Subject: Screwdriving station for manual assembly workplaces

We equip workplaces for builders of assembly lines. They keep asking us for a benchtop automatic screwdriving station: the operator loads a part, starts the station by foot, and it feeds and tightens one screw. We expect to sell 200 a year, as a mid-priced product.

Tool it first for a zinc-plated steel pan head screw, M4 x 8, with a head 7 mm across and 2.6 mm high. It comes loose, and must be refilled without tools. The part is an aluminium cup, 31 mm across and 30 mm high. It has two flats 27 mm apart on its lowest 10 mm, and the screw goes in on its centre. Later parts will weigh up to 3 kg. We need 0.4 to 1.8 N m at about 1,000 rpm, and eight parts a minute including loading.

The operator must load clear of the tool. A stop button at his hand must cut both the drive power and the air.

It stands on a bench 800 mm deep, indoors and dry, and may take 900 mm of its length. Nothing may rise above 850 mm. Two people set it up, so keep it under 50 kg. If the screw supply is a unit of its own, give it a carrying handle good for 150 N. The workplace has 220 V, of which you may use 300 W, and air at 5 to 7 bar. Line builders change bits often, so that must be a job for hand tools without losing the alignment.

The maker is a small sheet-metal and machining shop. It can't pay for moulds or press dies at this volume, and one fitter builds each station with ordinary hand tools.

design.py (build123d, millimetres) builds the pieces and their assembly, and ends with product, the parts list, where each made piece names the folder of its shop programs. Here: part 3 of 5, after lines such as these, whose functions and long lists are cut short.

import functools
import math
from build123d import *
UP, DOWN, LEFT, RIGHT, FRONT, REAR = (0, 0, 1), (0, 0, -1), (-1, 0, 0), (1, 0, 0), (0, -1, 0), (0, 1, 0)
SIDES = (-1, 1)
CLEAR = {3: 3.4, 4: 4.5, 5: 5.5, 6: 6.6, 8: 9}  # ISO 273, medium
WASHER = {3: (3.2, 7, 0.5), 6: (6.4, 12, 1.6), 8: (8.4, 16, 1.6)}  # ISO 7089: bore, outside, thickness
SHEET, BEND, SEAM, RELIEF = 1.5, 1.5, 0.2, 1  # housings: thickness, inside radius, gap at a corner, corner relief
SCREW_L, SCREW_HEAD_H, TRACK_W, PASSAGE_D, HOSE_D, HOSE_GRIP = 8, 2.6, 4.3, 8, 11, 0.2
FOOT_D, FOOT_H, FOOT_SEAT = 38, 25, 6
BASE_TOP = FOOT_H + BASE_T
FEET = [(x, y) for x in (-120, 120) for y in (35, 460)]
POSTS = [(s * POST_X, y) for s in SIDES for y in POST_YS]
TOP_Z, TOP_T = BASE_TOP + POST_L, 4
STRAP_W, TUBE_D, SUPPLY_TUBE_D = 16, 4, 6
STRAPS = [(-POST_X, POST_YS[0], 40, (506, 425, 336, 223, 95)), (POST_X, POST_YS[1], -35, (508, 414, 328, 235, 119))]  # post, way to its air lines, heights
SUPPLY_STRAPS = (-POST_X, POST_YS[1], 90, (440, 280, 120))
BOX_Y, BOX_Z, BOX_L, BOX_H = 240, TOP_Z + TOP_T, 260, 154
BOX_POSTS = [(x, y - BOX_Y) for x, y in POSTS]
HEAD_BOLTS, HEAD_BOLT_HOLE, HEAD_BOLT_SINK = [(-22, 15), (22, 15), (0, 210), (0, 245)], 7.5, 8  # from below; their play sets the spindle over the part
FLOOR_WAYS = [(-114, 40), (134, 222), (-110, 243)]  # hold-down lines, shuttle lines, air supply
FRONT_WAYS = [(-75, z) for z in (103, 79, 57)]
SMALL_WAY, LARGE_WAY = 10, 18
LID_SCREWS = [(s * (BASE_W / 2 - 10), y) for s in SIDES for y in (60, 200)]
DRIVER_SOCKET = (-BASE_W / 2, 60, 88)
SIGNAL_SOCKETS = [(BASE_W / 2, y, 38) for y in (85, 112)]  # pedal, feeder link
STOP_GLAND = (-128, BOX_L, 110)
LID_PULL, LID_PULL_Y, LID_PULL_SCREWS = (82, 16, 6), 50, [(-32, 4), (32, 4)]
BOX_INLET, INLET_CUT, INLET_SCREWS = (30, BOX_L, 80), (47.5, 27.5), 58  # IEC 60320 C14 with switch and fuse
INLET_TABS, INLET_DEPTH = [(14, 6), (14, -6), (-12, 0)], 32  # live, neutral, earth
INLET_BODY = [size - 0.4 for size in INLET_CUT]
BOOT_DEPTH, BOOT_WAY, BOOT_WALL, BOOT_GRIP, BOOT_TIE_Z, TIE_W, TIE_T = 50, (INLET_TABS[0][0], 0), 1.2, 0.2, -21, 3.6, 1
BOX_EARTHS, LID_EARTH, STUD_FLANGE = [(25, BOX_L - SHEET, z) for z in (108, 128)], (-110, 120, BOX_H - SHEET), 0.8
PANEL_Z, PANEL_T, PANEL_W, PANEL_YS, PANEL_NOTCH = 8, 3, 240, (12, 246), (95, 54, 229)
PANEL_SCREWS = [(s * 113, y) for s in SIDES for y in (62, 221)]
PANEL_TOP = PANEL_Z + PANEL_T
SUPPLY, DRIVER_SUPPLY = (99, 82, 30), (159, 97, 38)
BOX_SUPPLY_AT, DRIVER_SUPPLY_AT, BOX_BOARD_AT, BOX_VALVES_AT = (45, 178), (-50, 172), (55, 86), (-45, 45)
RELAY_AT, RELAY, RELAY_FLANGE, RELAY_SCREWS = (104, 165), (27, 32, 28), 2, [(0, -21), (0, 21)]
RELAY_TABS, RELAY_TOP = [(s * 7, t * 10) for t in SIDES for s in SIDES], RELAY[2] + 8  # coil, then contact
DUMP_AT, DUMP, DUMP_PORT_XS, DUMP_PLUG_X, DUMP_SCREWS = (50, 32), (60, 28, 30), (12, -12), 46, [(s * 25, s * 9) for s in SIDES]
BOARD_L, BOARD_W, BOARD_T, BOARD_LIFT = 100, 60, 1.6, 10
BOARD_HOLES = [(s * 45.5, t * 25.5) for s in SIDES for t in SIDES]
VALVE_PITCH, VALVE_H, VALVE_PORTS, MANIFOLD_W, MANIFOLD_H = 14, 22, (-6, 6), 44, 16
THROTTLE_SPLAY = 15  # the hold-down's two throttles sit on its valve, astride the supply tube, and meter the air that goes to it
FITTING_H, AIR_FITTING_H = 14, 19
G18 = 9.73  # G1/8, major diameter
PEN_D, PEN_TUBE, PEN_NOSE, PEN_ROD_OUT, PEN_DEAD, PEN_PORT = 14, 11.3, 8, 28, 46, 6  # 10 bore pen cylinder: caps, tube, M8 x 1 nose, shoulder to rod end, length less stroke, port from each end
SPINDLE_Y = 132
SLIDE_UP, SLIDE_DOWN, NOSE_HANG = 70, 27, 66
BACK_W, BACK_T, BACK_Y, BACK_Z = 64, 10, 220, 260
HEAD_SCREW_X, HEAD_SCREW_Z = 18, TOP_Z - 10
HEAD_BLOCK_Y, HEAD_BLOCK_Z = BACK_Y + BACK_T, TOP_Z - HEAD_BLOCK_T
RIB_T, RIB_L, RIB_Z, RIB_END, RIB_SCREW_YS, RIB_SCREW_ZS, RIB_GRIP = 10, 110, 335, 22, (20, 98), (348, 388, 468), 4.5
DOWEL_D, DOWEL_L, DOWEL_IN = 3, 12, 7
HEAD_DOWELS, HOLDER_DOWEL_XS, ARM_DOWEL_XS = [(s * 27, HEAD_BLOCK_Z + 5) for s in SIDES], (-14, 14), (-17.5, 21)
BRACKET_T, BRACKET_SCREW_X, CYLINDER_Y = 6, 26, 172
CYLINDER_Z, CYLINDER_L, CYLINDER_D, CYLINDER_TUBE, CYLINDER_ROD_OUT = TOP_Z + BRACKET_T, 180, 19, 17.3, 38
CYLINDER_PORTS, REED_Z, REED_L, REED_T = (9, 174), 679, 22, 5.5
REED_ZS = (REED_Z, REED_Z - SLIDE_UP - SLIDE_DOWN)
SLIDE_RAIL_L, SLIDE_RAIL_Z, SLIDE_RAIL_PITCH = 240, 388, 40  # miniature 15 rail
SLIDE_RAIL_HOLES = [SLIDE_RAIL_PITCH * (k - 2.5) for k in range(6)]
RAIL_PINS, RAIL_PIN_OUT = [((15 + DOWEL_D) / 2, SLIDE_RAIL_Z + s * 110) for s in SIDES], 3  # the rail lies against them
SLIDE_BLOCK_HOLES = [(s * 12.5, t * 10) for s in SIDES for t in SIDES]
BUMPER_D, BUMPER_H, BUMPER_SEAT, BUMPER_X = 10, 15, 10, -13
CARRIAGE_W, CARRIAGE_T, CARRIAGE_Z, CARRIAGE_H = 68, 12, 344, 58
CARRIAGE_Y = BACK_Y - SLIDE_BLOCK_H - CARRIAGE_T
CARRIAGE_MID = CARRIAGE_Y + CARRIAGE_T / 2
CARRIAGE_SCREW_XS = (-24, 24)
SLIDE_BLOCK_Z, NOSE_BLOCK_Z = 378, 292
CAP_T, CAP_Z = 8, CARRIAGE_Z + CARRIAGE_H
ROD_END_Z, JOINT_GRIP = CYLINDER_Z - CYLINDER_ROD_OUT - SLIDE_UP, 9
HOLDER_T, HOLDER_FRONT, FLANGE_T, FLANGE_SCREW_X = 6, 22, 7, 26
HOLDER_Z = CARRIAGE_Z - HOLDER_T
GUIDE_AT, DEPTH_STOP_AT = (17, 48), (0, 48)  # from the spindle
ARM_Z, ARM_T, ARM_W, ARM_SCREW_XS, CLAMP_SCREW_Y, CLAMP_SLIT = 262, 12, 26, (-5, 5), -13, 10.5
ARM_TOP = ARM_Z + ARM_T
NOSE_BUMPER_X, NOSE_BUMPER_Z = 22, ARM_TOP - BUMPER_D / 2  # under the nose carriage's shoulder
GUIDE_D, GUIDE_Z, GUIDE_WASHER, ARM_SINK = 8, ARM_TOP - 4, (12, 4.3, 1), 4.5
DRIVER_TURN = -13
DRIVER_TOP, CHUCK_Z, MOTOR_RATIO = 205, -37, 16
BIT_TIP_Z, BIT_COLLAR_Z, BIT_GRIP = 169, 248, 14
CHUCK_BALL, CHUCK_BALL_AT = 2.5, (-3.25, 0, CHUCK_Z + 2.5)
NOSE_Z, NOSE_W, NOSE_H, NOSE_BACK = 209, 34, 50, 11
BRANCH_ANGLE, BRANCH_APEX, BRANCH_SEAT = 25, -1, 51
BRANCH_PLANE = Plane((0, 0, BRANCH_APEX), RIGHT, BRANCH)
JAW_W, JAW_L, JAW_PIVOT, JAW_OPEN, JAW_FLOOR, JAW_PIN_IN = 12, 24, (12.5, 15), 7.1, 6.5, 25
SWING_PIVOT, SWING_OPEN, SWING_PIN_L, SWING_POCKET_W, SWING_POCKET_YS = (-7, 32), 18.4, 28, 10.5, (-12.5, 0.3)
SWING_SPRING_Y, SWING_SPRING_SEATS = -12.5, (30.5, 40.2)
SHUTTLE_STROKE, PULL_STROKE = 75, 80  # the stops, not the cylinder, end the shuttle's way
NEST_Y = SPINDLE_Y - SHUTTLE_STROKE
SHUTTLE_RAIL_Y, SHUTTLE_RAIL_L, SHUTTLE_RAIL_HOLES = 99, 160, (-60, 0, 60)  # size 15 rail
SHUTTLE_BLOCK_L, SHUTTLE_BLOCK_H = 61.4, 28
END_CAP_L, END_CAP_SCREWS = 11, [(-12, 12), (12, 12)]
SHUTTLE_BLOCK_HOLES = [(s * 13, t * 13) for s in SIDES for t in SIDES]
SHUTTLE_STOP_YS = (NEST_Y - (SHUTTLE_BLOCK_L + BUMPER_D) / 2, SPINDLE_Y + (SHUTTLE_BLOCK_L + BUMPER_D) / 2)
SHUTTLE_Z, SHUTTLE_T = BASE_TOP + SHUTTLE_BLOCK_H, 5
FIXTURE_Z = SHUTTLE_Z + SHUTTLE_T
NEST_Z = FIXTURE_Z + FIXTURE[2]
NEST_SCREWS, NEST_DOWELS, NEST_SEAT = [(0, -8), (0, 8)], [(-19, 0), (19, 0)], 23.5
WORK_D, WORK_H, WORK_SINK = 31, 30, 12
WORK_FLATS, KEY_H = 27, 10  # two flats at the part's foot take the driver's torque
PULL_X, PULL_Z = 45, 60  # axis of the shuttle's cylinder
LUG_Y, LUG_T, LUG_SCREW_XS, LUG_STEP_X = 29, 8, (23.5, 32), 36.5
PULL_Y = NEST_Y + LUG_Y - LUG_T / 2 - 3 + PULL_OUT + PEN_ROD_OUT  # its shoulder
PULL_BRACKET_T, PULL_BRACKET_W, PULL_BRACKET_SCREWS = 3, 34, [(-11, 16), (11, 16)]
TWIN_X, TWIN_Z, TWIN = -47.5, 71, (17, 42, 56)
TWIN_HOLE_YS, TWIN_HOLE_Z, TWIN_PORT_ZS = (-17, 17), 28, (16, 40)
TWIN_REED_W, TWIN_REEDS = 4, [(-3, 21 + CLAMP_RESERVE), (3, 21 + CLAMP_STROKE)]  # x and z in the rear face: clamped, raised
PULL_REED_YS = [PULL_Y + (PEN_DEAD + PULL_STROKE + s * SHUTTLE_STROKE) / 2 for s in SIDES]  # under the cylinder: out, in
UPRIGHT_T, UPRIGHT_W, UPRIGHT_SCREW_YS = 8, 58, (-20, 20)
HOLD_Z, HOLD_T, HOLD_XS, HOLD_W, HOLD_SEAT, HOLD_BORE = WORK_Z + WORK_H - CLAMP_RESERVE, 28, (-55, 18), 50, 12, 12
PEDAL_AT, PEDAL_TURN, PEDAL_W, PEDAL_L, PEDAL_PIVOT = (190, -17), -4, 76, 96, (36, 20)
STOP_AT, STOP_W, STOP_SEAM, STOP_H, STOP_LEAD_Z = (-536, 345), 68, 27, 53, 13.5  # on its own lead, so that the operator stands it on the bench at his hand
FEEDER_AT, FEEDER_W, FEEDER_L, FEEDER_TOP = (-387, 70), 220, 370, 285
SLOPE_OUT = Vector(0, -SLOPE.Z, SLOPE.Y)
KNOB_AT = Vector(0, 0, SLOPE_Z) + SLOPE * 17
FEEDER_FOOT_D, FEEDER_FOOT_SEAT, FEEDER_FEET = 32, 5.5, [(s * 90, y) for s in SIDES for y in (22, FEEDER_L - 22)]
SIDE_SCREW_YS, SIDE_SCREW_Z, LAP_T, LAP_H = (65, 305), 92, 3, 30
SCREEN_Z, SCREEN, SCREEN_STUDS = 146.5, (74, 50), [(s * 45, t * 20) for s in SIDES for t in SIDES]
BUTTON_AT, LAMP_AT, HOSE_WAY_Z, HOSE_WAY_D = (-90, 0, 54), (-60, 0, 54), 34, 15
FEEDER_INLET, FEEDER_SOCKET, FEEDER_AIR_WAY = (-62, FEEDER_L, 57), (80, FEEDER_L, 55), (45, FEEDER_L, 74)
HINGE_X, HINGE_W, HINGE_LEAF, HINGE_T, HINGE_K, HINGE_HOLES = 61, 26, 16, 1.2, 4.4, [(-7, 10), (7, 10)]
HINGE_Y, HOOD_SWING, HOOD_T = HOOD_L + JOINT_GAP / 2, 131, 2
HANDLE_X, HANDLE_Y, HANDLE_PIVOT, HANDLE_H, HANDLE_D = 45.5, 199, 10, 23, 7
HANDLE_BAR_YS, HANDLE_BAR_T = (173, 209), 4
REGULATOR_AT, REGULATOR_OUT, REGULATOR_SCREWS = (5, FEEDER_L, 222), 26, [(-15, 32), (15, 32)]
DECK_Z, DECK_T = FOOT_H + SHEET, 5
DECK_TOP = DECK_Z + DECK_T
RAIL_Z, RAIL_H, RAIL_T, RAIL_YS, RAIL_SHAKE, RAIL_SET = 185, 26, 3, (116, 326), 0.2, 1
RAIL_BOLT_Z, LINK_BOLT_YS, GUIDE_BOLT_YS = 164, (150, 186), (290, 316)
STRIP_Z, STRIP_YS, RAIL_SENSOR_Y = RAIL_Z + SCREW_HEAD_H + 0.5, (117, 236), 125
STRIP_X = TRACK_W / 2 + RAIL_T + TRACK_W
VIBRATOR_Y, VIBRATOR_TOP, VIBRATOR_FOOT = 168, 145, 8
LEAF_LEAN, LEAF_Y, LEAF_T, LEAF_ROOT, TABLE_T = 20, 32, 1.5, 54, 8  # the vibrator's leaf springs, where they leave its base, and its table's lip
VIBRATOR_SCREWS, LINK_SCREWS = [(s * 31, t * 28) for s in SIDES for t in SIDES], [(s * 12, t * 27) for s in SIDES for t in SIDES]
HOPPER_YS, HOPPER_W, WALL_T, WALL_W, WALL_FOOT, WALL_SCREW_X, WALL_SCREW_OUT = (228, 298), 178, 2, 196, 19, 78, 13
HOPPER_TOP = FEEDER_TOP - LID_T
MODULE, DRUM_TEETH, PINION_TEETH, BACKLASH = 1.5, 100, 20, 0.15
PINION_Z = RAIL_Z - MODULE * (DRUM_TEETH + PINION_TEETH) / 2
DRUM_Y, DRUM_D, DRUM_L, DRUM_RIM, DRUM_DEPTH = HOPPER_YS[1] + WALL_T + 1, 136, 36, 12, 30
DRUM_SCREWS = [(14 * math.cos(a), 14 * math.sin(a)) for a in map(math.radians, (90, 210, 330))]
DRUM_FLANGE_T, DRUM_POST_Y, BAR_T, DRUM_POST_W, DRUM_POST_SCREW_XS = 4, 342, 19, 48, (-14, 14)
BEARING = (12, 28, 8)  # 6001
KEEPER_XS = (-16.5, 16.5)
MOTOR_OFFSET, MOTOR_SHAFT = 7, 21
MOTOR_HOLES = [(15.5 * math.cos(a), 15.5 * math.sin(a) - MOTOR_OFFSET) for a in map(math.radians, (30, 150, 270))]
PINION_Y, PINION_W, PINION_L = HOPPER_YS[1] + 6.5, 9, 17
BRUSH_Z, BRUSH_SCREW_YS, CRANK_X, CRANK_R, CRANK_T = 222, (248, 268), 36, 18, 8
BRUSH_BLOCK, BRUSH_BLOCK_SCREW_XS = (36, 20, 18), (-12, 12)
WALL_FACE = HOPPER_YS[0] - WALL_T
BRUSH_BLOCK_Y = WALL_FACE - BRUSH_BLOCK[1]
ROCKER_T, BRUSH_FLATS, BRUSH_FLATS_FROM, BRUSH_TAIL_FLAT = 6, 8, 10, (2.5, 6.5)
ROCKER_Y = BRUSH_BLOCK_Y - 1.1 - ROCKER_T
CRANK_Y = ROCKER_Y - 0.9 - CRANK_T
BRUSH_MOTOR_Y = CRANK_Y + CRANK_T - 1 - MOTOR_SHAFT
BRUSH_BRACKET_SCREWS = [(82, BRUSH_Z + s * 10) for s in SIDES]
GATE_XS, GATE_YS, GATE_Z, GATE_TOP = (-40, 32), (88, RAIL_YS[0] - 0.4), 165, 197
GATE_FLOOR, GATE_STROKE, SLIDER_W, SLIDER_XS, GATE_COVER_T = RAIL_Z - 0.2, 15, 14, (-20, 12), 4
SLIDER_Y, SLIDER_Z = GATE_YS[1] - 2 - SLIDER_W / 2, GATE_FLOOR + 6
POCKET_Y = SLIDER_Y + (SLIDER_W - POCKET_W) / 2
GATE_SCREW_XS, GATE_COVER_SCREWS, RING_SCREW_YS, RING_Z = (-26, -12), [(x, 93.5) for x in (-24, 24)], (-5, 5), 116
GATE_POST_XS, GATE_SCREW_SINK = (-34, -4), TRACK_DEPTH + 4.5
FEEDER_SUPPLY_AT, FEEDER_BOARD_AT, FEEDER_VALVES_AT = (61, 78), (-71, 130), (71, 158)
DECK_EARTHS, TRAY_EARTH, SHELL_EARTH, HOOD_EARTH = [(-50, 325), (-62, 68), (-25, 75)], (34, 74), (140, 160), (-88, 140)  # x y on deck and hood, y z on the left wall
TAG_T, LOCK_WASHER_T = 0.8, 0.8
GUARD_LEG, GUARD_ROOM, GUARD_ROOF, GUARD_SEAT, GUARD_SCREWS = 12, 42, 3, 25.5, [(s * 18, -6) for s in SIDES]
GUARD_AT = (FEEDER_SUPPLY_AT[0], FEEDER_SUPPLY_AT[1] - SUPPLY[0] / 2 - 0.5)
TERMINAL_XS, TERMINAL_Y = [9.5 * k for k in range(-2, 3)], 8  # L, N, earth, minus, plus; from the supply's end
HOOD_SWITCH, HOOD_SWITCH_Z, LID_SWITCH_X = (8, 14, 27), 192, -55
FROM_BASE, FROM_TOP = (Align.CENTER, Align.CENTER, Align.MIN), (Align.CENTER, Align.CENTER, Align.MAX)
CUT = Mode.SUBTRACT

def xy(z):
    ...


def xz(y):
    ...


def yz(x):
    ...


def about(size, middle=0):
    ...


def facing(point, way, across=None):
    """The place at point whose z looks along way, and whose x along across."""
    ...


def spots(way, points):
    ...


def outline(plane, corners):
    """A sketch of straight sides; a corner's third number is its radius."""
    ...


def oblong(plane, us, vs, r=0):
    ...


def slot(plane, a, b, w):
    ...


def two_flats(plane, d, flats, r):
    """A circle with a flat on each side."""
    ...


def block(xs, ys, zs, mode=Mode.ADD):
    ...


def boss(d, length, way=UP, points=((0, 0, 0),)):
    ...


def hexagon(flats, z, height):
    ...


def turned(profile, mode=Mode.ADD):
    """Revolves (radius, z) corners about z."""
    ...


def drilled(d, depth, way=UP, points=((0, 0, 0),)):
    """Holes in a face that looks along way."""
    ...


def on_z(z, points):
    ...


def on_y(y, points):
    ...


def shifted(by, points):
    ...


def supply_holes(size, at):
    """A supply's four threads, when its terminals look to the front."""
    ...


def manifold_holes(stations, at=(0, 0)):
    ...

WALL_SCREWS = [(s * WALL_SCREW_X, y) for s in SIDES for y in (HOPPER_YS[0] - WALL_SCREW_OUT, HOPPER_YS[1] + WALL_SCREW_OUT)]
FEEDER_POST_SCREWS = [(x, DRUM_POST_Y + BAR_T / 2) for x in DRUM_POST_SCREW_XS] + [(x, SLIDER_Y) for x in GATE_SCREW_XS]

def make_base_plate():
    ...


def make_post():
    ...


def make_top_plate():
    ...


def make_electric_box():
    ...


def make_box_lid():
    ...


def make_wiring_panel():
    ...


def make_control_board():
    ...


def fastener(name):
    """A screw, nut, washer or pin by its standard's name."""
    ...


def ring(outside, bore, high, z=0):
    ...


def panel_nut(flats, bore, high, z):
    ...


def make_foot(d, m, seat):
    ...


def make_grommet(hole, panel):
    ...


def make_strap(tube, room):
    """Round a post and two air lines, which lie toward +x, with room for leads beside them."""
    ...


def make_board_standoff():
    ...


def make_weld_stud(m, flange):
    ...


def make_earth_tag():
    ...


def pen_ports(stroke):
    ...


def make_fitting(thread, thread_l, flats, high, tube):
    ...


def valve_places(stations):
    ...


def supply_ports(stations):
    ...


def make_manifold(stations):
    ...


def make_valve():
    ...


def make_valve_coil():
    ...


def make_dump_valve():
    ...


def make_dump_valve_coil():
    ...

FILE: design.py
def make_driver_clutch():
    with BuildPart() as clutch:
        turned([(7.6, 38), (11.4, 38), (11.4, 41.3), (7.6, 41.3)])
        with Locations((9.55, 0, 43), (-9.55, 0, 43)):
            Sphere(2)
    return clutch.part


def make_driver_torque_nut():
    with BuildPart() as nut:
        turned([(7.5, -22), (12, -22), (14, -19), (14, -6), (11.2, -6), (11.2, -12), (7.5, -12)])
        with PolarLocations(14.6, 12), Locations((0, 0, -22)):
            Cylinder(1.6, 14, align=FROM_BASE, mode=CUT)
    return nut.part


def make_driver_cord_guard():
    ribs = [(6.3 - (z - 25) / 30 - cut, z + dz) for z in range(25, 70, 5) for cut, dz in ((0, 0), (1.2, 0), (1.2, 1.5), (0, 1.5))]
    with BuildPart() as guard:
        turned([(3.6, 8), (6.5, 8), *ribs, (4.8, 72), (3.6, 72)])
    return guard.part


def make_bit():
    """About its tip."""
    collar, top = BIT_COLLAR_Z - BIT_TIP_Z, CARRIAGE_Z + CHUCK_Z + BIT_GRIP - BIT_TIP_Z
    with BuildPart() as bit:
        turned([(0, 0), (0.8, 0), (2.5, 3.5), (2.5, collar - 8), (3.3, collar - 8), (3.3, collar), (2.5, collar), (2.5, top), (0, top)])
        with Locations(Rot(0, 0, 45)), PolarLocations(2.9, 4), Locations(Rot(0, 0, 45)):
            Box(3, 3, 8, align=FROM_BASE, mode=CUT)
        with Locations((0, 0, CARRIAGE_Z + CHUCK_BALL_AT[2] - BIT_TIP_Z)):
            Torus(-CHUCK_BALL_AT[0], CHUCK_BALL / 2 + 0.03, mode=CUT)
        block((1.5, 2.6), about(5), (top - 5, top), CUT)  # 5 mm half-moon shank
    return bit.part


def make_ferrite():
    with BuildPart() as ferrite:
        turned([(3.5, -17), (5, -17), (5, -14), (9.5, -14, 2), (9.5, 14, 2), (5, 14), (5, 17), (3.5, 17)])
    return ferrite.part


# ---------------------------------------------------------------- electric parts

def make_supply(size):
    l, w, h = size
    with BuildPart() as supply:
        block(about(w), about(l), (0, h))
        block(about(w - 3), (-l / 2, 17 - l / 2), (8, h), CUT)
        block(about(48), (2 - l / 2, 14 - l / 2), (8, 20))  # terminals
        drilled(6.5, 2, UP, [(x, TERMINAL_Y - l / 2, 20) for x in TERMINAL_XS])
        for y in range(25, l - 6, 9):
            block(about(w - 16), about(3, y - l / 2), (h - 1, h), CUT)
        drilled(3, 4.5, DOWN, on_z(0, supply_holes(size, (0, 0))))
    return supply.part


def make_inlet():
    with BuildPart() as inlet:
        extrude(oblong(xy(0), about(INLET_SCREWS + 9), about(31), 6), 3, dir=UP)
        extrude(oblong(xy(0), *map(about, INLET_BODY), 1.5), 24, dir=DOWN)
        extrude(outline(xy(3), [(-22, -12), (-10, -12), (-6, -7), (-6, 7), (-10, 12), (-22, 12)]), 16, dir=DOWN, mode=CUT)
        for x, y in ((-16, -7), (-16, 7), (-12, 0)):
            block(about(4, x), about(2, y), (-13, -1))
        block((-3, 5), about(22), (2.4, 3), CUT)  # fuse drawer
        block((7.9, 20.1), about(18.2), (-5, 3), CUT)
        drilled(2, 15, RIGHT, [(21.5, 0, 0)])  # the rocker's pivot
        for x, y in INLET_TABS:
            block(about(0.8, x), about(4.8, y), (-INLET_DEPTH, -24))
        drilled(CLEAR[3], 3, DOWN, [(s * INLET_SCREWS / 2, 0, 0) for s in SIDES])
    return inlet.part


def round_inlet(z, out):
    """The section of the inlet's body, so much larger all round."""
    return oblong(xy(z), *[about(size + 2 * out) for size in INLET_BODY], 1.5 + out)

def make_inlet_boot():
    """Covers the inlet's tabs; a cable tie squeezes it onto the body."""
    with BuildPart() as boot:
        extrude(round_inlet(-BOOT_DEPTH, BOOT_WALL), BOOT_DEPTH - 14, dir=UP)
        extrude(round_inlet(BOOT_WALL - BOOT_DEPTH, -BOOT_GRIP), BOOT_DEPTH, dir=UP, mode=CUT)
        drilled(7, BOOT_WALL, DOWN, on_z(-BOOT_DEPTH, [BOOT_WAY]))
        drilled(3, BOOT_WALL, DOWN, on_z(-BOOT_DEPTH, INLET_TABS[2:]))
    return boot.part


def make_cable_tie():
    with BuildPart() as tie:
        extrude(round_inlet(BOOT_TIE_Z, BOOT_WALL + TIE_T), TIE_W, dir=UP)
        extrude(round_inlet(BOOT_TIE_Z, BOOT_WALL), TIE_W, dir=UP, mode=CUT)
    return tie.part


def make_relay():
    w, l, h = RELAY
    with BuildPart() as relay:
        extrude(oblong(xy(0), about(w), about(l), 1), h, dir=UP)
        extrude(slot(xy(0), *RELAY_SCREWS, 9), RELAY_FLANGE, dir=UP)
        for x, y in RELAY_TABS:
            block(about(6.3, x), about(0.8, y), (h, RELAY_TOP))
        drilled(CLEAR[3], RELAY_FLANGE, DOWN, on_z(0, RELAY_SCREWS))
    return relay.part


def make_gland():
    with BuildPart() as gland:
        turned([(0, -8), (6, -8), (6, 9), (8.4, 9), (8.4, 22, 4), (0, 22)])
        hexagon(15, 0, 3.5)
        drilled(5.6, 30, DOWN, [(0, 0, -8)])
    return gland.part


def make_inlet_rocker():
    with BuildPart() as rocker:
        extrude(outline(yz(8), [(-9, -5), (9, -5), (9, 7.5), (0, 5), (-9, 4.5)]), 12, dir=RIGHT)
        boss(2, 14, RIGHT, [(7, 0, 0)])
    return rocker.part


def make_socket(d):
    """A GX socket; z = 0 is the panel's outer face."""
    with BuildPart() as socket:
        turned([(0, -10), (d / 2 - 1, -10), (d / 2 - 1, -SHEET - 2), (d / 2 + 1.5, -SHEET - 2), (d / 2 + 1.5, -SHEET), (d / 2, -SHEET), (d / 2, 8), (d / 2 - 1.2, 8), (d / 2 - 1.2, 0), (0, 0)])
    return socket.part


def make_plug(d):
    r = d / 2
    with BuildPart() as plug:
        turned([(0, 0.2), (r - 1.3, 0.2), (r - 1.3, 8), (r, 8), (r, 2.5), (r + 1.5, 2.5), (r + 1.5, 11), (r + 0.5, 11), (r + 0.5, 20), (r - 1.5, 25), (r - 1.5, 30), (0, 30)])
        block(about(d + 2), about(4), (25, 29.5))  # cable clamp
        drilled(d / 2 - 0.6, 10, UP, [(0, 0, 30)])
    return plug.part


def make_stop_box():
    with BuildPart() as base:
        extrude(oblong(xy(0), about(STOP_W), about(STOP_W), 6), STOP_SEAM, dir=UP)
        boss(18, 22, REAR, [(0, STOP_W / 2, STOP_LEAD_Z)])  # gland
        drilled(5.6, 14, REAR, [(0, STOP_W / 2 + 22, STOP_LEAD_Z)])
    return base.part


def make_stop_box_cover():
    with BuildPart() as cover:
        extrude(oblong(xy(STOP_SEAM), about(STOP_W), about(STOP_W), 6), STOP_H - STOP_SEAM, dir=UP)
        fillet(cover.faces().sort_by(Axis.Z)[-1].edges(), 2)
        drilled(7, 8, UP, [(s * 27, t * 27, STOP_H) for s in SIDES for t in SIDES])  # for its captive screws
    return cover.part


def make_stop_button():
    with BuildPart() as body:
        turned([(0, 0), (14.75, 0), (14.75, 11, 1), (8, 11), (8, 20), (0, 20)])
    return body.part


def make_stop_button_head():
    with BuildPart() as head:
        turned([(0, 20), (20, 20), (20, 33, 5), (0, 36)])
    return head.part


def make_panel_unit(collar):
    """The body of a 16 mm button or lamp."""
    with BuildPart() as body:
        turned([(0, -28), (6.5, -28), (6.5, -18), (8, -18), (8, 0), (collar / 2, 0), (collar / 2, 7, 0.8), (0, 7)])
    return body.part


def make_panel_unit_cap(d, high):
    with BuildPart() as cap:
        turned([(0, 7), (d / 2, 7), (d / 2, high, 1.5), (0, high)])
    return cap.part


def make_screen():
    """z = 0 is the panel's inner face; the glass stands in its window."""
    with BuildPart() as screen:
        extrude(oblong(xy(0), about(100), about(56), 3), 4, dir=DOWN)
        block(about(SCREEN[0] - 0.6), about(SCREEN[1] - 0.6), (0, SHEET - 0.3))
        block(about(76), about(46), (-11, -4))
        drilled(CLEAR[3], 4, UP, on_z(0, SCREEN_STUDS))
        drilled(5, 1, UP, on_z(0, SCREEN_STUDS))
    return screen.part


def make_gear_motor():
    middle = [(0, -MOTOR_OFFSET, 0)]
    with BuildPart() as motor:
        boss(37, 24, DOWN, middle)
        boss(34.5, 55, DOWN, middle)
        boss(10, 59, DOWN, middle)
        boss(12, 6)
        drilled(6.06, 12, UP, [(0, 0, 6)])
        drilled(3, 4.5, UP, on_z(0, MOTOR_HOLES))
    return motor.part


def make_gear_motor_shaft():
    with BuildPart() as shaft:
        boss(5.98, MOTOR_SHAFT + 6, UP, [(0, 0, -6)])
        block(about(6), (2.5, 3), (MOTOR_SHAFT - 12, MOTOR_SHAFT), CUT)
    return shaft.part


def leaning(y, z):
    """A point of the vibrator, whose leaf springs lean back, so that they throw the screws forward."""
    return y + (z - LEAF_ROOT) * math.tan(math.radians(LEAF_LEAN)), z


def make_vibrator():
    low, high, outer = LEAF_ROOT - 18, VIBRATOR_TOP - DECK_TOP - TABLE_T - 1, LEAF_Y + LEAF_T
    with BuildPart() as base:
        extrude(oblong(xy(0), about(74), about(72), 3), VIBRATOR_FOOT, dir=UP)
        extrude(outline(yz(-25), [(-36, VIBRATOR_FOOT), (30, VIBRATOR_FOOT), leaning(LEAF_Y, low - 2), (LEAF_Y, LEAF_ROOT), (-LEAF_Y, LEAF_ROOT), leaning(-LEAF_Y, low - 2)]), 50, dir=RIGHT)
        for s in SIDES:
            extrude(outline(yz(-18), [leaning(s * LEAF_Y, low), leaning(s * outer, low), leaning(s * outer, high), leaning(s * LEAF_Y, high)]), 36, dir=RIGHT)
        extrude(oblong(xz(-4), about(42), (LEAF_ROOT, LEAF_ROOT + 36), 4), 28, dir=REAR)  # coil
        drilled(CLEAR[4], VIBRATOR_FOOT, DOWN, on_z(0, VIBRATOR_SCREWS))
    return base.part


def make_vibrator_table():
    top, end = VIBRATOR_TOP - DECK_TOP, LEAF_Y - RAIL_SHAKE
    lip, under, armature = top - TABLE_T, top - 20, LEAF_ROOT + 6
    with BuildPart() as table:
        extrude(outline(yz(-20), [(-35, top), (-35, lip), leaning(-end, lip), leaning(-end, under), (-16, under), (-16, armature), (-5, armature), (-5, under),
                                  leaning(end, under), leaning(end, top)]), 40, dir=RIGHT)
        drilled(4, 8, UP, on_z(top, LINK_SCREWS))
    return table.part


def make_rail_sensor():
    with BuildPart() as sensor:
        turned([(0, 0), (2.5, 0), (2.5, 26), (1.8, 26), (1.8, 30), (0, 30)])
    return sensor.part


def make_hood_switch():
    """The switch or its magnet; the taped face lies on x = 0."""
    t, w, h = HOOD_SWITCH
    with BuildPart() as case:
        extrude(oblong(yz(0), about(w), (0, h), 1), t, dir=RIGHT)
    return case.part


def make_ring_sensor():
    """About the middle of its two screws, on the post."""
    hose = (GATE_STROKE - GATE_POST_XS[1], POCKET_Y - SLIDER_Y)
    with BuildPart() as sensor:
        block((0, 3), about(18), (-5, 8))
        extrude(oblong(xy(8), (0, hose[0] + 10), (-9, hose[1] + 10), 2), 10, dir=UP)
        drilled(HOSE_D + 1, 10, DOWN, [(*hose, 8)])
        drilled(CLEAR[3], 3, LEFT, [(0, y, 0) for y in RING_SCREW_YS])
    return sensor.part


def make_pedal_base():
    y, z = PEDAL_PIVOT
    with BuildPart() as base:
        extrude(oblong(xy(0), about(PEDAL_W - 1), about(PEDAL_L - 1), 8), 5, dir=UP)
        extrude(oblong(xy(5), about(PEDAL_W - 7), about(PEDAL_L - 9), 6), 10, dir=UP)
        block(about(PEDAL_W - 4.4), about(10, y), (5, z + 4))
        boss(4, PEDAL_W, RIGHT, [(-PEDAL_W / 2, y, z)])
        boss(10, 18, REAR, [(-20, PEDAL_L / 2 - 8, 6)])
        drilled(5.6, 12, REAR, [(-20, PEDAL_L / 2 + 10, 6)])
    return base.part


def make_pedal_treadle():
    deck = Plane((0, 0, 29.5), RIGHT, (0, -0.07, 1))
    with BuildPart() as treadle:
        extrude(oblong(xy(11.5), about(PEDAL_W), about(PEDAL_L), 8), 30, dir=UP)
        split(bisect_by=deck, keep=Keep.BOTTOM)
        fillet(treadle.faces().sort_by(Axis.Z)[-1].edges(), 3)
        with BuildPart(mode=CUT):
            extrude(oblong(xy(11.5), about(PEDAL_W - 4), about(PEDAL_L - 4), 6), 30, dir=UP)
            split(bisect_by=deck.offset(-2), keep=Keep.BOTTOM)
        with BuildSketch(deck):
            for y, long in ((-12, 54), (33, 16)):
                with Locations((0, y)), GridLocations(4.6, 1, 13, 1):
                    Rectangle(1.8, long)
        extrude(amount=0.6)
        drilled(4.2, PEDAL_W, RIGHT, [(PEDAL_W / 2, *PEDAL_PIVOT)])
    return treadle.part


# ---------------------------------------------------------------- fittings and props

def make_hinge_leaf(side):
    """The leaf toward side in y; the fixed one (+1) carries the pin."""
    axis, third = HINGE_K / 2, HINGE_W / 3
    with BuildPart() as leaf:
        extrude(oblong(xy(0), about(HINGE_W), sorted((side * (axis + 0.2), side * HINGE_LEAF)), 1), HINGE_T, dir=UP)
        for x in (-third, third) if side > 0 else (0,):
            wide = third - 0.2 * (side < 0)
            block(about(wide, x), (0, side * (axis + 1.5)), (0, HINGE_T))
            boss(HINGE_K, wide, RIGHT, [(x - wide / 2, 0, axis)])
        if side > 0:
            boss(2, HINGE_W, RIGHT, [(-HINGE_W / 2, 0, axis)])
        else:
            drilled(2.06, HINGE_W, RIGHT, [(HINGE_W / 2, 0, axis)])
        drilled(CLEAR[3], HINGE_T, DOWN, [(x, side * y, 0) for x, y in HINGE_HOLES])
    return leaf.part


def make_handle():
    with BuildPart() as bail:
        with BuildLine(Plane.XZ) as path:
            FilletPolyline((-HANDLE_X, 0), (-HANDLE_X, HANDLE_H), (HANDLE_X, HANDLE_H), (HANDLE_X, 0), radius=12)
        with BuildSketch():
            with Locations((-HANDLE_X, 0)):
                Circle(HANDLE_D / 2)
        sweep(path=path.line)
        boss(HANDLE_D - 0.2, 5, RIGHT, [(s * HANDLE_X - 2.5, 0, 0) for s in SIDES])
        drilled(3.06, 2 * HANDLE_X + 10, RIGHT, [(HANDLE_X + 5, 0, 0)])
    return bail.part


def make_handle_foot():
    with BuildPart() as foot:
        turned([(0, 0), (7, 0), (7, 14, 1.5), (0, 14)])
        block(about(HANDLE_D + 0.2), about(14), (HANDLE_PIVOT - HANDLE_D / 2, 14), CUT)
        boss(3, 14.6, RIGHT, [(-7.3, 0, HANDLE_PIVOT)])
        drilled(4, 5.5, DOWN)
    return foot.part


def make_lid_pull():
    w, l, h = LID_PULL
    with BuildPart() as pull:
        extrude(oblong(xy(0), about(w), about(l), 4), h, dir=UP)
        fillet(pull.faces().sort_by(Axis.Z)[-1].edges(), 1.5)
        block(about(w - 16), (-l / 2, 0), (0, h - 2), CUT)
        drilled(3, h - 1, DOWN, on_z(0, LID_PULL_SCREWS))
    return pull.part


def make_knob():
    with BuildPart() as knob:
        boss(8, 10)
        with Locations((0, 0, 14)):
            Sphere(7)
        drilled(4, 8, DOWN)
    return knob.part


def make_brush():
    """About the middle of its back, under the shaft."""
    span = BRUSH_SCREW_YS[1] - BRUSH_SCREW_YS[0]
    with BuildPart() as brush:
        block(about(8), about(span + 16), (-8, 0))
        with Locations((0, 0, -7)), GridLocations(1, 4, 1, 9):
            Cylinder(1.6, BRUSH_Z - 11 - STRIP_Z, align=FROM_TOP)
        drilled(3, 5.5, UP, [(0, s * span / 2, 0) for s in SIDES])
    return brush.part


def make_workpiece():
    r = WORK_D / 2
    with BuildPart() as work:
        extrude(two_flats(xy(0), WORK_D, WORK_FLATS, 5.5), KEY_H + 0.5, dir=UP)
        turned([(0, KEY_H + 0.5), (r, KEY_H + 0.5), (r, WORK_H, 0.8), (r - 2.5, WORK_H), (r - 2.5, WORK_H - 9), (5.5, WORK_H - 9), (5.5, WORK_H), (2.7, WORK_H), (2.1, WORK_H - 0.6), (2.1, WORK_H - 12), (0, WORK_H - 12)])
        with PolarLocations(9, 3, start_angle=90), Locations((0, 0, WORK_H - 9)):
            Box(8.5, 2.5, 7.5, align=FROM_BASE)
    return work.part


def make_fed_screw():
    with BuildPart() as screw:
        turned([(0, -SCREW_L), (1.6, -SCREW_L), (2, 0.4 - SCREW_L), (2, 0), (3.5, 0), (3.5, SCREW_HEAD_H, 1.5), (0, SCREW_HEAD_H)])
        for sides in ((4, 0.8), (0.8, 4)):
            block(about(sides[0]), about(sides[1]), (1, SCREW_HEAD_H), CUT)
    return screw.part


# ---------------------------------------------------------------- places

FEEDER = Pos(*FEEDER_AT)
BOX = Pos(0, BOX_Y, BOX_Z)
PANEL = BOX * Pos(0, 0, PANEL_TOP)
DECK = FEEDER * Pos(0, 0, DECK_TOP)
SPINDLE = Pos(0, SPINDLE_Y)
HEAD_SEATS = spots(DOWN, on_z(HEAD_BLOCK_Z + HEAD_BOLT_SINK, shifted((0, BOX_Y), HEAD_BOLTS)))
DRIVER = SPINDLE * Pos(0, 0, CARRIAGE_Z)
SHELL = DRIVER * Rot(0, 0, DRIVER_TURN)
NOSE = SPINDLE * Pos(0, 0, NOSE_Z)
NOSE_BRANCH = NOSE * BRANCH_PLANE.location
NOSE_SOCKET = NOSE_BRANCH * Pos(0, 0, BRANCH_SEAT)
SWING = NOSE_BRANCH * Pos(0, *SWING_PIVOT) * Rot(-SWING_OPEN, 0, 0) * Pos(0, *SWING_PIVOT).inverse()
SWING_SEAT = NOSE_BRANCH * facing((0, SWING_SPRING_Y, SWING_SPRING_SEATS[1]), DOWN)
JAWS = [NOSE * Rot(0, 0, a) * Pos(JAW_PIVOT[0], 0, JAW_PIVOT[1]) * Rot(0, -JAW_OPEN, 0) * Pos(-JAW_PIVOT[0], 0, -JAW_PIVOT[1]) for a in (0, 180)]
SHUTTLE = Pos(0, NEST_Y)
SLIDE_CYLINDER = facing((0, CYLINDER_Y, CYLINDER_Z), DOWN, LEFT)
PULL_CYLINDER = facing((PULL_X, PULL_Y, PULL_Z), FRONT, RIGHT)
GATE_CYLINDER = FEEDER * facing((GATE_XS[0], SLIDER_Y, SLIDER_Z), RIGHT, FRONT)
TWIN_CYLINDER = Pos(TWIN_X, SPINDLE_Y, TWIN_Z)
SLIDE_REEDS, PULL_REEDS = [Pos(0, CYLINDER_Y, z) for z in REED_ZS], [facing((PULL_X, y, PULL_Z), FRONT, RIGHT) for y in PULL_REED_YS]
REED_SWITCHES = [band * Pos(0, -tube / 2) for bands, tube in ((SLIDE_REEDS, CYLINDER_TUBE), (PULL_REEDS, PEN_TUBE)) for band in bands]
TWIN_SWITCHES = [TWIN_CYLINDER * Pos(x, TWIN[1] / 2, z) for x, z in TWIN_REEDS]
BOX_VALVES, FEEDER_VALVES = PANEL * Pos(*BOX_VALVES_AT), DECK * Pos(*FEEDER_VALVES_AT)
VALVES = [island * Pos(x, 0, MANIFOLD_H) for island, n in ((BOX_VALVES, 3), (FEEDER_VALVES, 2)) for x in valve_places(n)]  # hold-down, slide, shuttle, escapement, blow
*VALVE_OUTLETS, SHUT_OUTLET = [valve * Pos(0, y, VALVE_H) for valve in VALVES for y in VALVE_PORTS]
THROTTLES = [*[SLIDE_CYLINDER * facing((CYLINDER_D / 2 - 0.8, 0, -z), RIGHT, way) for z, way in zip(CYLINDER_PORTS, (DOWN, UP))],
             *[PULL_CYLINDER * facing((PEN_D / 2 - 0.8, 0, -z), RIGHT, (0, 0.6, -1)) for z in pen_ports(PULL_STROKE)],
             *[GATE_CYLINDER * facing((PEN_D / 2 - 0.8, 0, -z), RIGHT, REAR) for z in pen_ports(GATE_STROKE)],
             *[port * Rot(0, 0, 180 - s * THROTTLE_SPLAY) for port, s in zip(VALVE_OUTLETS[:2], SIDES)]]
ELBOWS = [TWIN_CYLINDER * facing((-TWIN[0] / 2, 0, z), LEFT, (0, 1, -0.6)) for z in TWIN_PORT_ZS]
GATE = FEEDER * Pos(0, POCKET_Y)
BLOW_PORT = GATE * Pos(GATE_STROKE, 0, GATE_TOP + GATE_COVER_T)
OUTLET = GATE * facing((GATE_STROKE, 0, GATE_Z), DOWN)
REGULATOR = FEEDER * Pos(*REGULATOR_AT)
DUMP_VALVE, DRIVER_RELAY = PANEL * Pos(*DUMP_AT), PANEL * Pos(*RELAY_AT)
AIR_PORTS = [*[island * Pos(x, 0, MANIFOLD_H) for island, n in ((BOX_VALVES, 3), (FEEDER_VALVES, 2)) for x in supply_ports(n)], REGULATOR * facing((20, REGULATOR_OUT, 0), RIGHT),
             *[DUMP_VALVE * Pos(x, 0, DUMP[2]) for x in DUMP_PORT_XS]]
BOARDS = [PANEL * Pos(*BOX_BOARD_AT, BOARD_LIFT), DECK * Pos(*FEEDER_BOARD_AT, BOARD_LIFT) * Rot(0, 0, -90)]
SUPPLIES = [PANEL * Pos(*BOX_SUPPLY_AT), DECK * Pos(*FEEDER_SUPPLY_AT)]
INLETS = [BOX * facing(BOX_INLET, REAR, RIGHT), FEEDER * facing(FEEDER_INLET, REAR, RIGHT)]
SOCKETS = [*[BOX * facing(p, RIGHT, REAR) for p in SIGNAL_SOCKETS], FEEDER * facing(FEEDER_SOCKET, REAR, RIGHT)]
BIG_SOCKET = BOX * facing(DRIVER_SOCKET, LEFT, REAR)
EARTH_STUDS = [BOX * facing(BOX_EARTHS[0], FRONT, LEFT), BOX * facing(LID_EARTH, DOWN, REAR), FEEDER * facing((SHEET - FEEDER_W / 2, *TRAY_EARTH), RIGHT, DOWN),
               FEEDER * facing((SHEET - FEEDER_W / 2, *SHELL_EARTH), RIGHT, DOWN), FEEDER * facing((*HOOD_EARTH, FEEDER_TOP - HOOD_T), DOWN, REAR), BOX * facing(BOX_EARTHS[1], FRONT, LEFT)]
STUD_TAGS, DECK_TAGS = [stud * Pos(0, 0, STUD_FLANGE) for stud in EARTH_STUDS], [DECK * Pos(x, y) * Rot(0, 0, 180) for x, y in DECK_EARTHS]
EARTHS = STUD_TAGS + DECK_TAGS  # box's inlet, lid, tray, shell, hood, box's supplies; on the deck: inlet, covers, supply
HOOD_SENSOR, HOOD_MAGNET = [FEEDER * Pos(t - FEEDER_W / 2, HINGE_Y + s * (HOOD_SWITCH[1] / 2 + 2), HOOD_SWITCH_Z) for t, s in ((SHEET, 1), (HOOD_T, -1))]
LID_SENSOR = FEEDER * facing((LID_SWITCH_X, WALL_FACE, HOPPER_TOP - 1 - HOOD_SWITCH[1] / 2), RIGHT, FRONT)
LID_MAGNET = FEEDER * facing((LID_SWITCH_X, HOPPER_YS[0] + 2 + HOOD_SWITCH[1] / 2, HOPPER_TOP), RIGHT, DOWN)
GUARD = DECK * Pos(*GUARD_AT)
STOP, GLAND = Pos(*STOP_AT), BOX * facing(STOP_GLAND, REAR, RIGHT)
BUTTON, LAMP = FEEDER * facing(BUTTON_AT, FRONT), FEEDER * facing(LAMP_AT, FRONT)
DRUM_MOTOR = FEEDER * facing((0, HOPPER_YS[1], PINION_Z), REAR, LEFT)
BRUSH_MOTOR = FEEDER * facing((CRANK_X, BRUSH_MOTOR_Y, BRUSH_Z), REAR, DOWN)
PINION = DRUM_MOTOR * Pos(0, 0, PINION_Y - HOPPER_YS[1])
DRUM = FEEDER * facing((0, DRUM_Y, RAIL_Z), REAR, LEFT) * Rot(0, 0, 180 / DRUM_TEETH)
DRUM_BACK = FEEDER * facing((0, DRUM_POST_Y + BAR_T, RAIL_Z), REAR, LEFT)
BEARINGS = [DRUM_BACK * Pos(0, 0, -k * BEARING[2]) for k in (2, 1)]
HINGES = [FEEDER * Pos(s * HINGE_X, HINGE_Y, FEEDER_TOP) for s in SIDES]
PEDAL = Pos(*PEDAL_AT) * Rot(0, 0, PEDAL_TURN)
BUMPERS = [*[Pos(BUMPER_X, y, BASE_TOP) for y in SHUTTLE_STOP_YS], facing((NOSE_BUMPER_X, BACK_Y, NOSE_BUMPER_Z), FRONT)]
RAIL_SIDE = TRACK_W / 2 + RAIL_T
SENSOR_Z = RAIL_Z + SCREW_HEAD_H + 1


def on(frame, way, points):
    return [frame * facing(p, way) for p in points]


def lifted(frames, z):
    return [frame * Pos(0, 0, z) for frame in frames]


# What turns or shakes has a lock nut, or is set with medium thread locker: the screws of vibrator, rail link, drum, brush and motors, the set screws and the guide rod's.
FASTENERS = {
    "Stand foot screw": ("ISO4762 M6x12", spots(DOWN, on_z(FOOT_H - FOOT_SEAT, FEET))),
    "Post washer": ("ISO7089 M8", spots(DOWN, on_z(FOOT_H, POSTS)) + on(BOX, UP, on_z(SHEET, BOX_POSTS))),
    "Lower post screw": ("ISO4762 M8x20", spots(DOWN, on_z(FOOT_H - WASHER[8][2], POSTS))),
    "Upper post screw": ("ISO4762 M8x20", on(BOX, UP, on_z(SHEET + WASHER[8][2], BOX_POSTS))),
    "Head nut": ("CLINCH M6", on(BOX, UP, on_z(SHEET, HEAD_BOLTS))),
    "Head washer": ("ISO7089 M6", HEAD_SEATS),
    "Head bolt": ("ISO4762 M6x30", lifted(HEAD_SEATS, WASHER[6][2])),
    "Panel standoff": ("STANDOFF M4x8", on(BOX, UP, on_z(0, PANEL_SCREWS))),
    "Panel screw": ("ISO7380 M4x8", on(PANEL, UP, on_z(0, PANEL_SCREWS))),
    "Lid screw": ("ISO7380 M3x6", on(BOX, UP, on_z(BOX_H, LID_SCREWS))),
    "Lid nut": ("CLINCH M3", on(BOX, DOWN, on_z(BOX_H - 2 * SHEET, LID_SCREWS))),
    "Pull screw": ("ISO7380 M3x5", on(BOX, DOWN, on_z(BOX_H - SHEET, shifted((0, LID_PULL_Y), LID_PULL_SCREWS)))),
    "Relay screw": ("ISO7380 M3x6", on(DRIVER_RELAY, UP, on_z(RELAY_FLANGE, RELAY_SCREWS))),
    "Dump valve screw": ("ISO4762 M3x35", on(DUMP_VALVE, UP, on_z(DUMP[2], DUMP_SCREWS))),
    "Box supply screw": ("ISO7380 M3x6", on(PANEL, DOWN, on_z(-PANEL_T, supply_holes(SUPPLY, BOX_SUPPLY_AT) + supply_holes(DRIVER_SUPPLY, DRIVER_SUPPLY_AT)))),
    "Manifold screw": ("ISO4762 M3x20", on(BOX_VALVES, UP, on_z(MANIFOLD_H, manifold_holes(3))) + on(FEEDER_VALVES, UP, on_z(MANIFOLD_H, manifold_holes(2)))),
    "Board screw": ("ISO7380 M3x6", [p for board in BOARDS for p in on(board, UP, on_z(BOARD_T, BOARD_HOLES))]),
    "Inlet screw": ("ISO7380 M3x8", [inlet * Pos(s * INLET_SCREWS / 2, 0, 3) for inlet in INLETS for s in SIDES]),
    "Inlet nut": ("CLINCH M3", [inlet * facing((s * INLET_SCREWS / 2, 0, -SHEET), DOWN) for inlet in INLETS for s in SIDES]),
    "Earth nut": ("ISO10511 M4", lifted(STUD_TAGS, TAG_T)),
    "Deck earth screw": ("ISO7380 M4x6", lifted(DECK_TAGS, TAG_T + LOCK_WASHER_T)),
    "Guard screw": ("ISO4762 M3x30", on(GUARD, UP, on_z(GUARD_SEAT, GUARD_SCREWS))),
    "Back plate screw": ("ISO4762 M6x20", spots(FRONT, [(s * HEAD_SCREW_X, BACK_Y, HEAD_SCREW_Z) for s in SIDES])),
    "Rib screw": ("ISO4762 M5x16", spots(FRONT, [(0, HEAD_BLOCK_Y - RIB_GRIP, z) for z in RIB_SCREW_ZS]) + spots(UP, [(0, HEAD_BLOCK_Y + y, HEAD_BLOCK_Z + RIB_GRIP) for y in RIB_SCREW_YS])),
    "Head dowel": (f"ISO2338 {DOWEL_D}x{DOWEL_L}", spots(FRONT, on_y(BACK_Y + DOWEL_L - RAIL_PIN_OUT, RAIL_PINS) + on_y(HEAD_BLOCK_Y + DOWEL_IN, HEAD_DOWELS))
                   + spots(DOWN, [(x, CARRIAGE_MID, z + DOWEL_IN) for z, xs in ((ARM_TOP, ARM_DOWEL_XS), (CARRIAGE_Z, HOLDER_DOWEL_XS)) for x in xs])),
    "Bracket screw": ("ISO4762 M5x16", spots(UP, [(s * BRACKET_SCREW_X, BACK_Y + BACK_T / 2, CYLINDER_Z) for s in SIDES])),
    "Cylinder nut": ("ISO4035 M16x1.5", lifted([SLIDE_CYLINDER], BRACKET_T)),
    "Rod nut": ("ISO4035 M6", [Pos(0, CYLINDER_Y, ROD_END_Z + JOINT_GRIP)]),
    "Slide rail screw": ("ISO4762 M3x12", spots(FRONT, [(0, BACK_Y - 5.5, SLIDE_RAIL_Z + z) for z in SLIDE_RAIL_HOLES])),
    "Carriage screw": ("ISO4762 M3x12", spots(FRONT, on_y(CARRIAGE_Y + 3.5, shifted((0, SLIDE_BLOCK_Z), SLIDE_BLOCK_HOLES)))),
    "Nose carriage screw": ("ISO4762 M3x12", spots(FRONT, on_y(CARRIAGE_Y + 3.5, shifted((0, NOSE_BLOCK_Z), SLIDE_BLOCK_HOLES)))),
    "Cap screw": ("ISO4762 M4x12", spots(UP, [(x, CARRIAGE_MID, CAP_Z + CAP_T - 4) for x in CARRIAGE_SCREW_XS])),
    "Holder screw": ("ISO10642 M4x16", spots(DOWN, [(x, CARRIAGE_MID, HOLDER_Z) for x in CARRIAGE_SCREW_XS])),
    "Flange screw": ("ISO4762 M5x12", on(DRIVER, UP, [(s * FLANGE_SCREW_X, 0, FLANGE_T) for s in SIDES])),
    "Depth stop nut": ("ISO4032 M5", [DRIVER * Pos(*DEPTH_STOP_AT)]),
    "Guide screw": ("ISO4762 M4x10", [SPINDLE * facing((*GUIDE_AT, ARM_Z + ARM_SINK), DOWN), DRIVER * Pos(*GUIDE_AT, NOSE_HANG + GUIDE_WASHER[2])]),
    "Arm screw": ("ISO4762 M4x16", spots(DOWN, [(x, CARRIAGE_MID, ARM_Z + ARM_SINK) for x in ARM_SCREW_XS])),
    "Nose clamp screw": ("ISO4762 M4x25", on(SPINDLE, RIGHT, [(ARM_W / 2, CLAMP_SCREW_Y, ARM_Z + ARM_T / 2)])),
    "Jaw pin": ("ISO2338 3x30", on(NOSE, REAR, [(s * JAW_PIVOT[0], NOSE_BACK - JAW_PIN_IN, JAW_PIVOT[1]) for s in SIDES])),  # their ends stand out, to draw them by
    "Swing pin": (f"ISO2338 3x{SWING_PIN_L}", on(NOSE_BRANCH, RIGHT, [(NOSE_W / 2 - SWING_PIN_L, *SWING_PIVOT)])),
    "Bumper screw": ("ISO4762 M4x16", lifted(BUMPERS, BUMPER_SEAT)),
    "Shuttle rail screw": ("ISO4762 M4x16", spots(UP, [(0, SHUTTLE_RAIL_Y + y, BASE_TOP + 9.7) for y in SHUTTLE_RAIL_HOLES])),
    "End cap screw": ("ISO7380 M3x12", [p for s in SIDES for p in on(SHUTTLE * Pos(0, 0, BASE_TOP), (0, s, 0), on_y(s * (SHUTTLE_BLOCK_L / 2 - 2.5), END_CAP_SCREWS))]),

    "Shuttle screw": ("ISO10642 M4x10", on(SHUTTLE, UP, on_z(FIXTURE_Z, SHUTTLE_BLOCK_HOLES))),
    "Lug screw": ("ISO10642 M3x12", on(SHUTTLE, UP, [(x, LUG_Y, FIXTURE_Z) for x in LUG_SCREW_XS])),
    "Lug nut": ("ISO4035 M4", [SHUTTLE * facing((PULL_X, LUG_Y + s * LUG_T / 2, PULL_Z), (0, s, 0)) for s in SIDES]),
    "Nest dowel": ("ISO2338 4x24", on(SHUTTLE, UP, on_z(SHUTTLE_Z + 0.5, NEST_DOWELS))),
    "Nest screw": ("ISO4762 M4x40", on(SHUTTLE, UP, on_z(NEST_Z + NEST_SEAT, NEST_SCREWS))),
    "Cylinder foot screw": ("ISO4762 M4x8", spots(UP, on_z(BASE_TOP + PULL_BRACKET_T, shifted((PULL_X, PULL_Y), PULL_BRACKET_SCREWS)))),
    "Pen cylinder nut": ("ISO4035 M8x1", lifted([PULL_CYLINDER], PULL_BRACKET_T)),
    "Upright screw": ("ISO4762 M4x12", spots(UP, [(TWIN_X, SPINDLE_Y + y, BASE_TOP + UPRIGHT_T) for y in UPRIGHT_SCREW_YS])),
    "Twin cylinder screw": ("ISO4762 M3x20", on(TWIN_CYLINDER, LEFT, [(3.5 - TWIN[0] / 2, y, TWIN_HOLE_Z) for y in TWIN_HOLE_YS])),
    "Hold down screw": ("ISO4762 M3x16", on(SPINDLE, UP, [(TWIN_X, y, HOLD_Z + HOLD_SEAT) for y in TWIN_HOLE_YS])),
    "Feeder foot screw": ("ISO4762 M5x12", on(FEEDER, DOWN, on_z(FOOT_H - FEEDER_FOOT_SEAT, FEEDER_FEET))),
    "Shell screw": ("ISO7380 M3x5", [FEEDER * facing((s * FEEDER_W / 2, y, SIDE_SCREW_Z), (s, 0, 0)) for s in SIDES for y in SIDE_SCREW_YS]),
    "Hinge screw": ("ISO7380 M3x6", [hinge * Pos(x, s * y, HINGE_T) for s in (1, -1) for hinge in HINGES for x, y in HINGE_HOLES]),
    "Hinge nut": ("CLINCH M3", [hinge * facing((x, -y, -HOOD_T), DOWN) for hinge in HINGES for x, y in HINGE_HOLES]),
    "Handle screw": ("ISO7380 M4x10", on(FEEDER, DOWN, [(s * HANDLE_X, HANDLE_Y, FEEDER_TOP - SHEET - HANDLE_BAR_T) for s in SIDES])),
    "Knob screw": ("ISO7380 M4x8", on(FEEDER, -SLOPE_OUT, [KNOB_AT - SLOPE_OUT * HOOD_T])),
    "Regulator screw": ("ISO7380 M4x6", on(REGULATOR, FRONT, on_y(-SHEET, REGULATOR_SCREWS))),
    "Screen nut": ("ISO4032 M3", on(FEEDER, REAR, on_y(SHEET + 4, shifted((0, SCREEN_Z), SCREEN_STUDS)))),
    "Deck supply screw": ("ISO10642 M3x8", on(DECK, DOWN, on_z(-DECK_T, supply_holes(SUPPLY, FEEDER_SUPPLY_AT)))),
    "Feeder post screw": ("ISO10642 M5x16", on(DECK, DOWN, on_z(-DECK_T, FEEDER_POST_SCREWS))),
    "Vibrator screw": ("ISO4762 M4x12", on(DECK, UP, on_z(VIBRATOR_FOOT, shifted((0, VIBRATOR_Y), VIBRATOR_SCREWS)))),
    "Link screw": ("ISO4762 M4x12", on(FEEDER, UP, on_z(VIBRATOR_TOP + 6, shifted((0, VIBRATOR_Y), LINK_SCREWS)))),
    "Hopper screw": ("ISO7380 M4x6", on(DECK, UP, on_z(WALL_T, WALL_SCREWS))),
    "Link bolt": ("ISO4762 M3x22", on(FEEDER, RIGHT, [(STRIP_X + SHEET, y, RAIL_BOLT_Z) for y in LINK_BOLT_YS])),
    "Guide bolt": ("ISO4762 M3x18", on(FEEDER, RIGHT, [(RAIL_SIDE + 1, y, RAIL_BOLT_Z) for y in GUIDE_BOLT_YS])),
    "Rail nut": ("ISO10511 M3", on(FEEDER, LEFT, [(-RAIL_SIDE, y, RAIL_BOLT_Z) for y in LINK_BOLT_YS] + [(-RAIL_SIDE - 1, y, RAIL_BOLT_Z) for y in GUIDE_BOLT_YS])),
    "Motor screw": ("ISO7380 M3x5", [motor * Pos(x, y, WALL_T) for motor in (DRUM_MOTOR, BRUSH_MOTOR) for x, y in MOTOR_HOLES]),
    "Pinion set screw": ("ISO4026 M4x6", on(PINION, REAR, [(0, 8.5, PINION_L - 4)])),
    "Drum screw": ("ISO10642 M4x10", on(DRUM, DOWN, on_z(DRUM_DEPTH, DRUM_SCREWS))),
    "Keeper washer": ("ISO7089 M3", on(DRUM_BACK, UP, [(x, 0, 0) for x in KEEPER_XS])),
    "Keeper screw": ("ISO7380 M3x6", on(DRUM_BACK, UP, [(x, 0, 0.5) for x in KEEPER_XS])),
    "Drum shaft screw": ("ISO7380 M5x10", lifted([DRUM_BACK], 1.2)),
    "Brush block screw": ("ISO4762 M3x20", on(FEEDER, FRONT, [(x, BRUSH_BLOCK_Y + 6.5, BRUSH_Z) for x in BRUSH_BLOCK_SCREW_XS])),
    "Brush block nut": ("ISO10511 M3", on(FEEDER, REAR, [(x, HOPPER_YS[0], BRUSH_Z) for x in BRUSH_BLOCK_SCREW_XS])),
    "Brush screw": ("ISO4762 M3x12", on(FEEDER, UP, [(0, y, BRUSH_Z + 4) for y in BRUSH_SCREW_YS])),
    "Rocker set screw": ("ISO4026 M3x5", on(FEEDER, UP, [(0, ROCKER_Y + ROCKER_T / 2, BRUSH_Z + 7.5)])),
    "Crank set screw": ("ISO4026 M4x5", on(FEEDER, LEFT, [(CRANK_X - 7.5, CRANK_Y + CRANK_T / 2, BRUSH_Z)])),
    "Crank pin": ("ISO2338 4x14", on(FEEDER, REAR, [(CRANK_X + CRANK_R, CRANK_Y + 0.5, BRUSH_Z)])),
    "Motor bracket screw": ("ISO7380 M4x10", on(FEEDER, FRONT, on_y(WALL_FACE - WALL_T, BRUSH_BRACKET_SCREWS))),
    "Motor bracket nut": ("ISO10511 M4", on(FEEDER, REAR, on_y(HOPPER_YS[0], BRUSH_BRACKET_SCREWS))),
    "Escapement screw": ("ISO4762 M4x16", on(FEEDER, UP, [(x, SLIDER_Y, GATE_FLOOR - GATE_SCREW_SINK) for x in GATE_SCREW_XS])),
    "Escapement cover screw": ("ISO4762 M3x10", on(FEEDER, UP, on_z(GATE_TOP + GATE_COVER_T, GATE_COVER_SCREWS))),
    "Slider nut": ("ISO4035 M4", on(FEEDER, LEFT, [(SLIDER_XS[0], SLIDER_Y, SLIDER_Z)])),
    "Sensor nut": ("ISO4035 M5x0.5", [FEEDER * Pos(0, RAIL_SENSOR_Y, GATE_TOP + GATE_COVER_T)]),
    "Ring sensor screw": ("ISO4762 M3x10", on(FEEDER, RIGHT, [(GATE_POST_XS[1] + 3, SLIDER_Y + y, RING_Z) for y in RING_SCREW_YS])),
}
COUNT = {}


def fitted(name):
    size, places = FASTENERS[name]
    COUNT[name] = len(places)
    return [place * fastener(size) for place in places]


def copies(places, piece):
    return [place * piece for place in places]


if __name__ == "__main__":
    assembly = Compound(children=[
        # stand
        Pos(0, 0, FOOT_H) * make_base_plate(),  # Base plate-1
        *copies([Pos(x, y, FOOT_H) for x, y in FEET], make_foot(FOOT_D, 6, FOOT_SEAT)),  # Stand foot
        *copies([Pos(x, y, BASE_TOP) for x, y in POSTS], make_post()),  # Post
        *copies([Pos(x, y, z) * Rot(0, 0, a) for x, y, a, zs in STRAPS for z in zs], make_strap(TUBE_D, 1.4)),  # Strap
        *copies([Pos(x, y, z) * Rot(0, 0, a) for x, y, a, zs in [SUPPLY_STRAPS] for z in zs], make_strap(SUPPLY_TUBE_D, 0.4)),  # Long strap
        Pos(0, BOX_Y, TOP_Z) * make_top_plate(),  # Top plate-1
        # box
        BOX * make_electric_box(),  # Electric box-1
        BOX * Pos(0, 0, BOX_H - SHEET) * make_box_lid(),  # Box lid-1
        BOX * Pos(0, LID_PULL_Y, BOX_H) * make_lid_pull(),  # Lid pull-1
        BOX * Pos(0, 0, PANEL_Z) * make_wiring_panel(),  # Wiring panel-1
        *copies(on(BOX, FRONT, on_y(0, FRONT_WAYS)) + on(FEEDER, REAR, [FEEDER_AIR_WAY]), make_grommet(SMALL_WAY, SHEET)),  # Small grommet
        *copies(on(BOX, UP, on_z(SHEET, FLOOR_WAYS)), make_grommet(LARGE_WAY, SHEET + TOP_T)),  # Large grommet
        *copies(SUPPLIES, make_supply(SUPPLY)),  # Power supply
        PANEL * Pos(*DRIVER_SUPPLY_AT) * make_supply(DRIVER_SUPPLY),  # Driver supply-1
        DRIVER_RELAY * make_relay(),  # Driver relay-1
        DUMP_VALVE * make_dump_valve(),  # Dump valve-1
        DUMP_VALVE * make_dump_valve_coil(),  # Dump valve coil-1
        *copies(BOARDS, make_control_board()),  # Control board
        *copies([board * Pos(x, y, -BOARD_LIFT) for board in BOARDS for x, y in BOARD_HOLES], make_board_standoff()),  # Board standoff
        BOX_VALVES * make_manifold(3),  # Box manifold-1
        *copies(VALVES[:3], make_valve()),  # Box valve
        *copies(VALVES[:3], make_valve_coil()),  # Box valve coil
        *copies(VALVE_OUTLETS[2:], make_fitting(5, 3.5, 8.5, FITTING_H, TUBE_D)),  # Tube fitting
        *copies(AIR_PORTS, make_fitting(G18, 6, 13, AIR_FITTING_H, SUPPLY_TUBE_D)),  # Supply fitting
        *copies(INLETS, make_inlet()),  # Mains inlet
        *copies(INLETS, make_inlet_rocker()),  # Mains rocker
        *copies(INLETS, make_inlet_boot()),  # Inlet boot
        *copies(INLETS, make_cable_tie()),  # Cable tie
        *copies(EARTH_STUDS, make_weld_stud(4, 8)),  # Earth stud
        *copies(EARTHS, make_earth_tag()),  # Earth tag
        *copies(DECK_TAGS, ring(8, 4.3, LOCK_WASHER_T, TAG_T)),  # Earth washer
        *copies(SOCKETS, make_socket(12)),  # Signal socket
        *copies(SOCKETS, panel_nut(14, 12, 2, 0)),  # Signal socket nut
        *copies(SOCKETS, make_plug(12)),  # Signal plug
        BIG_SOCKET * make_socket(16),  # Driver socket-1
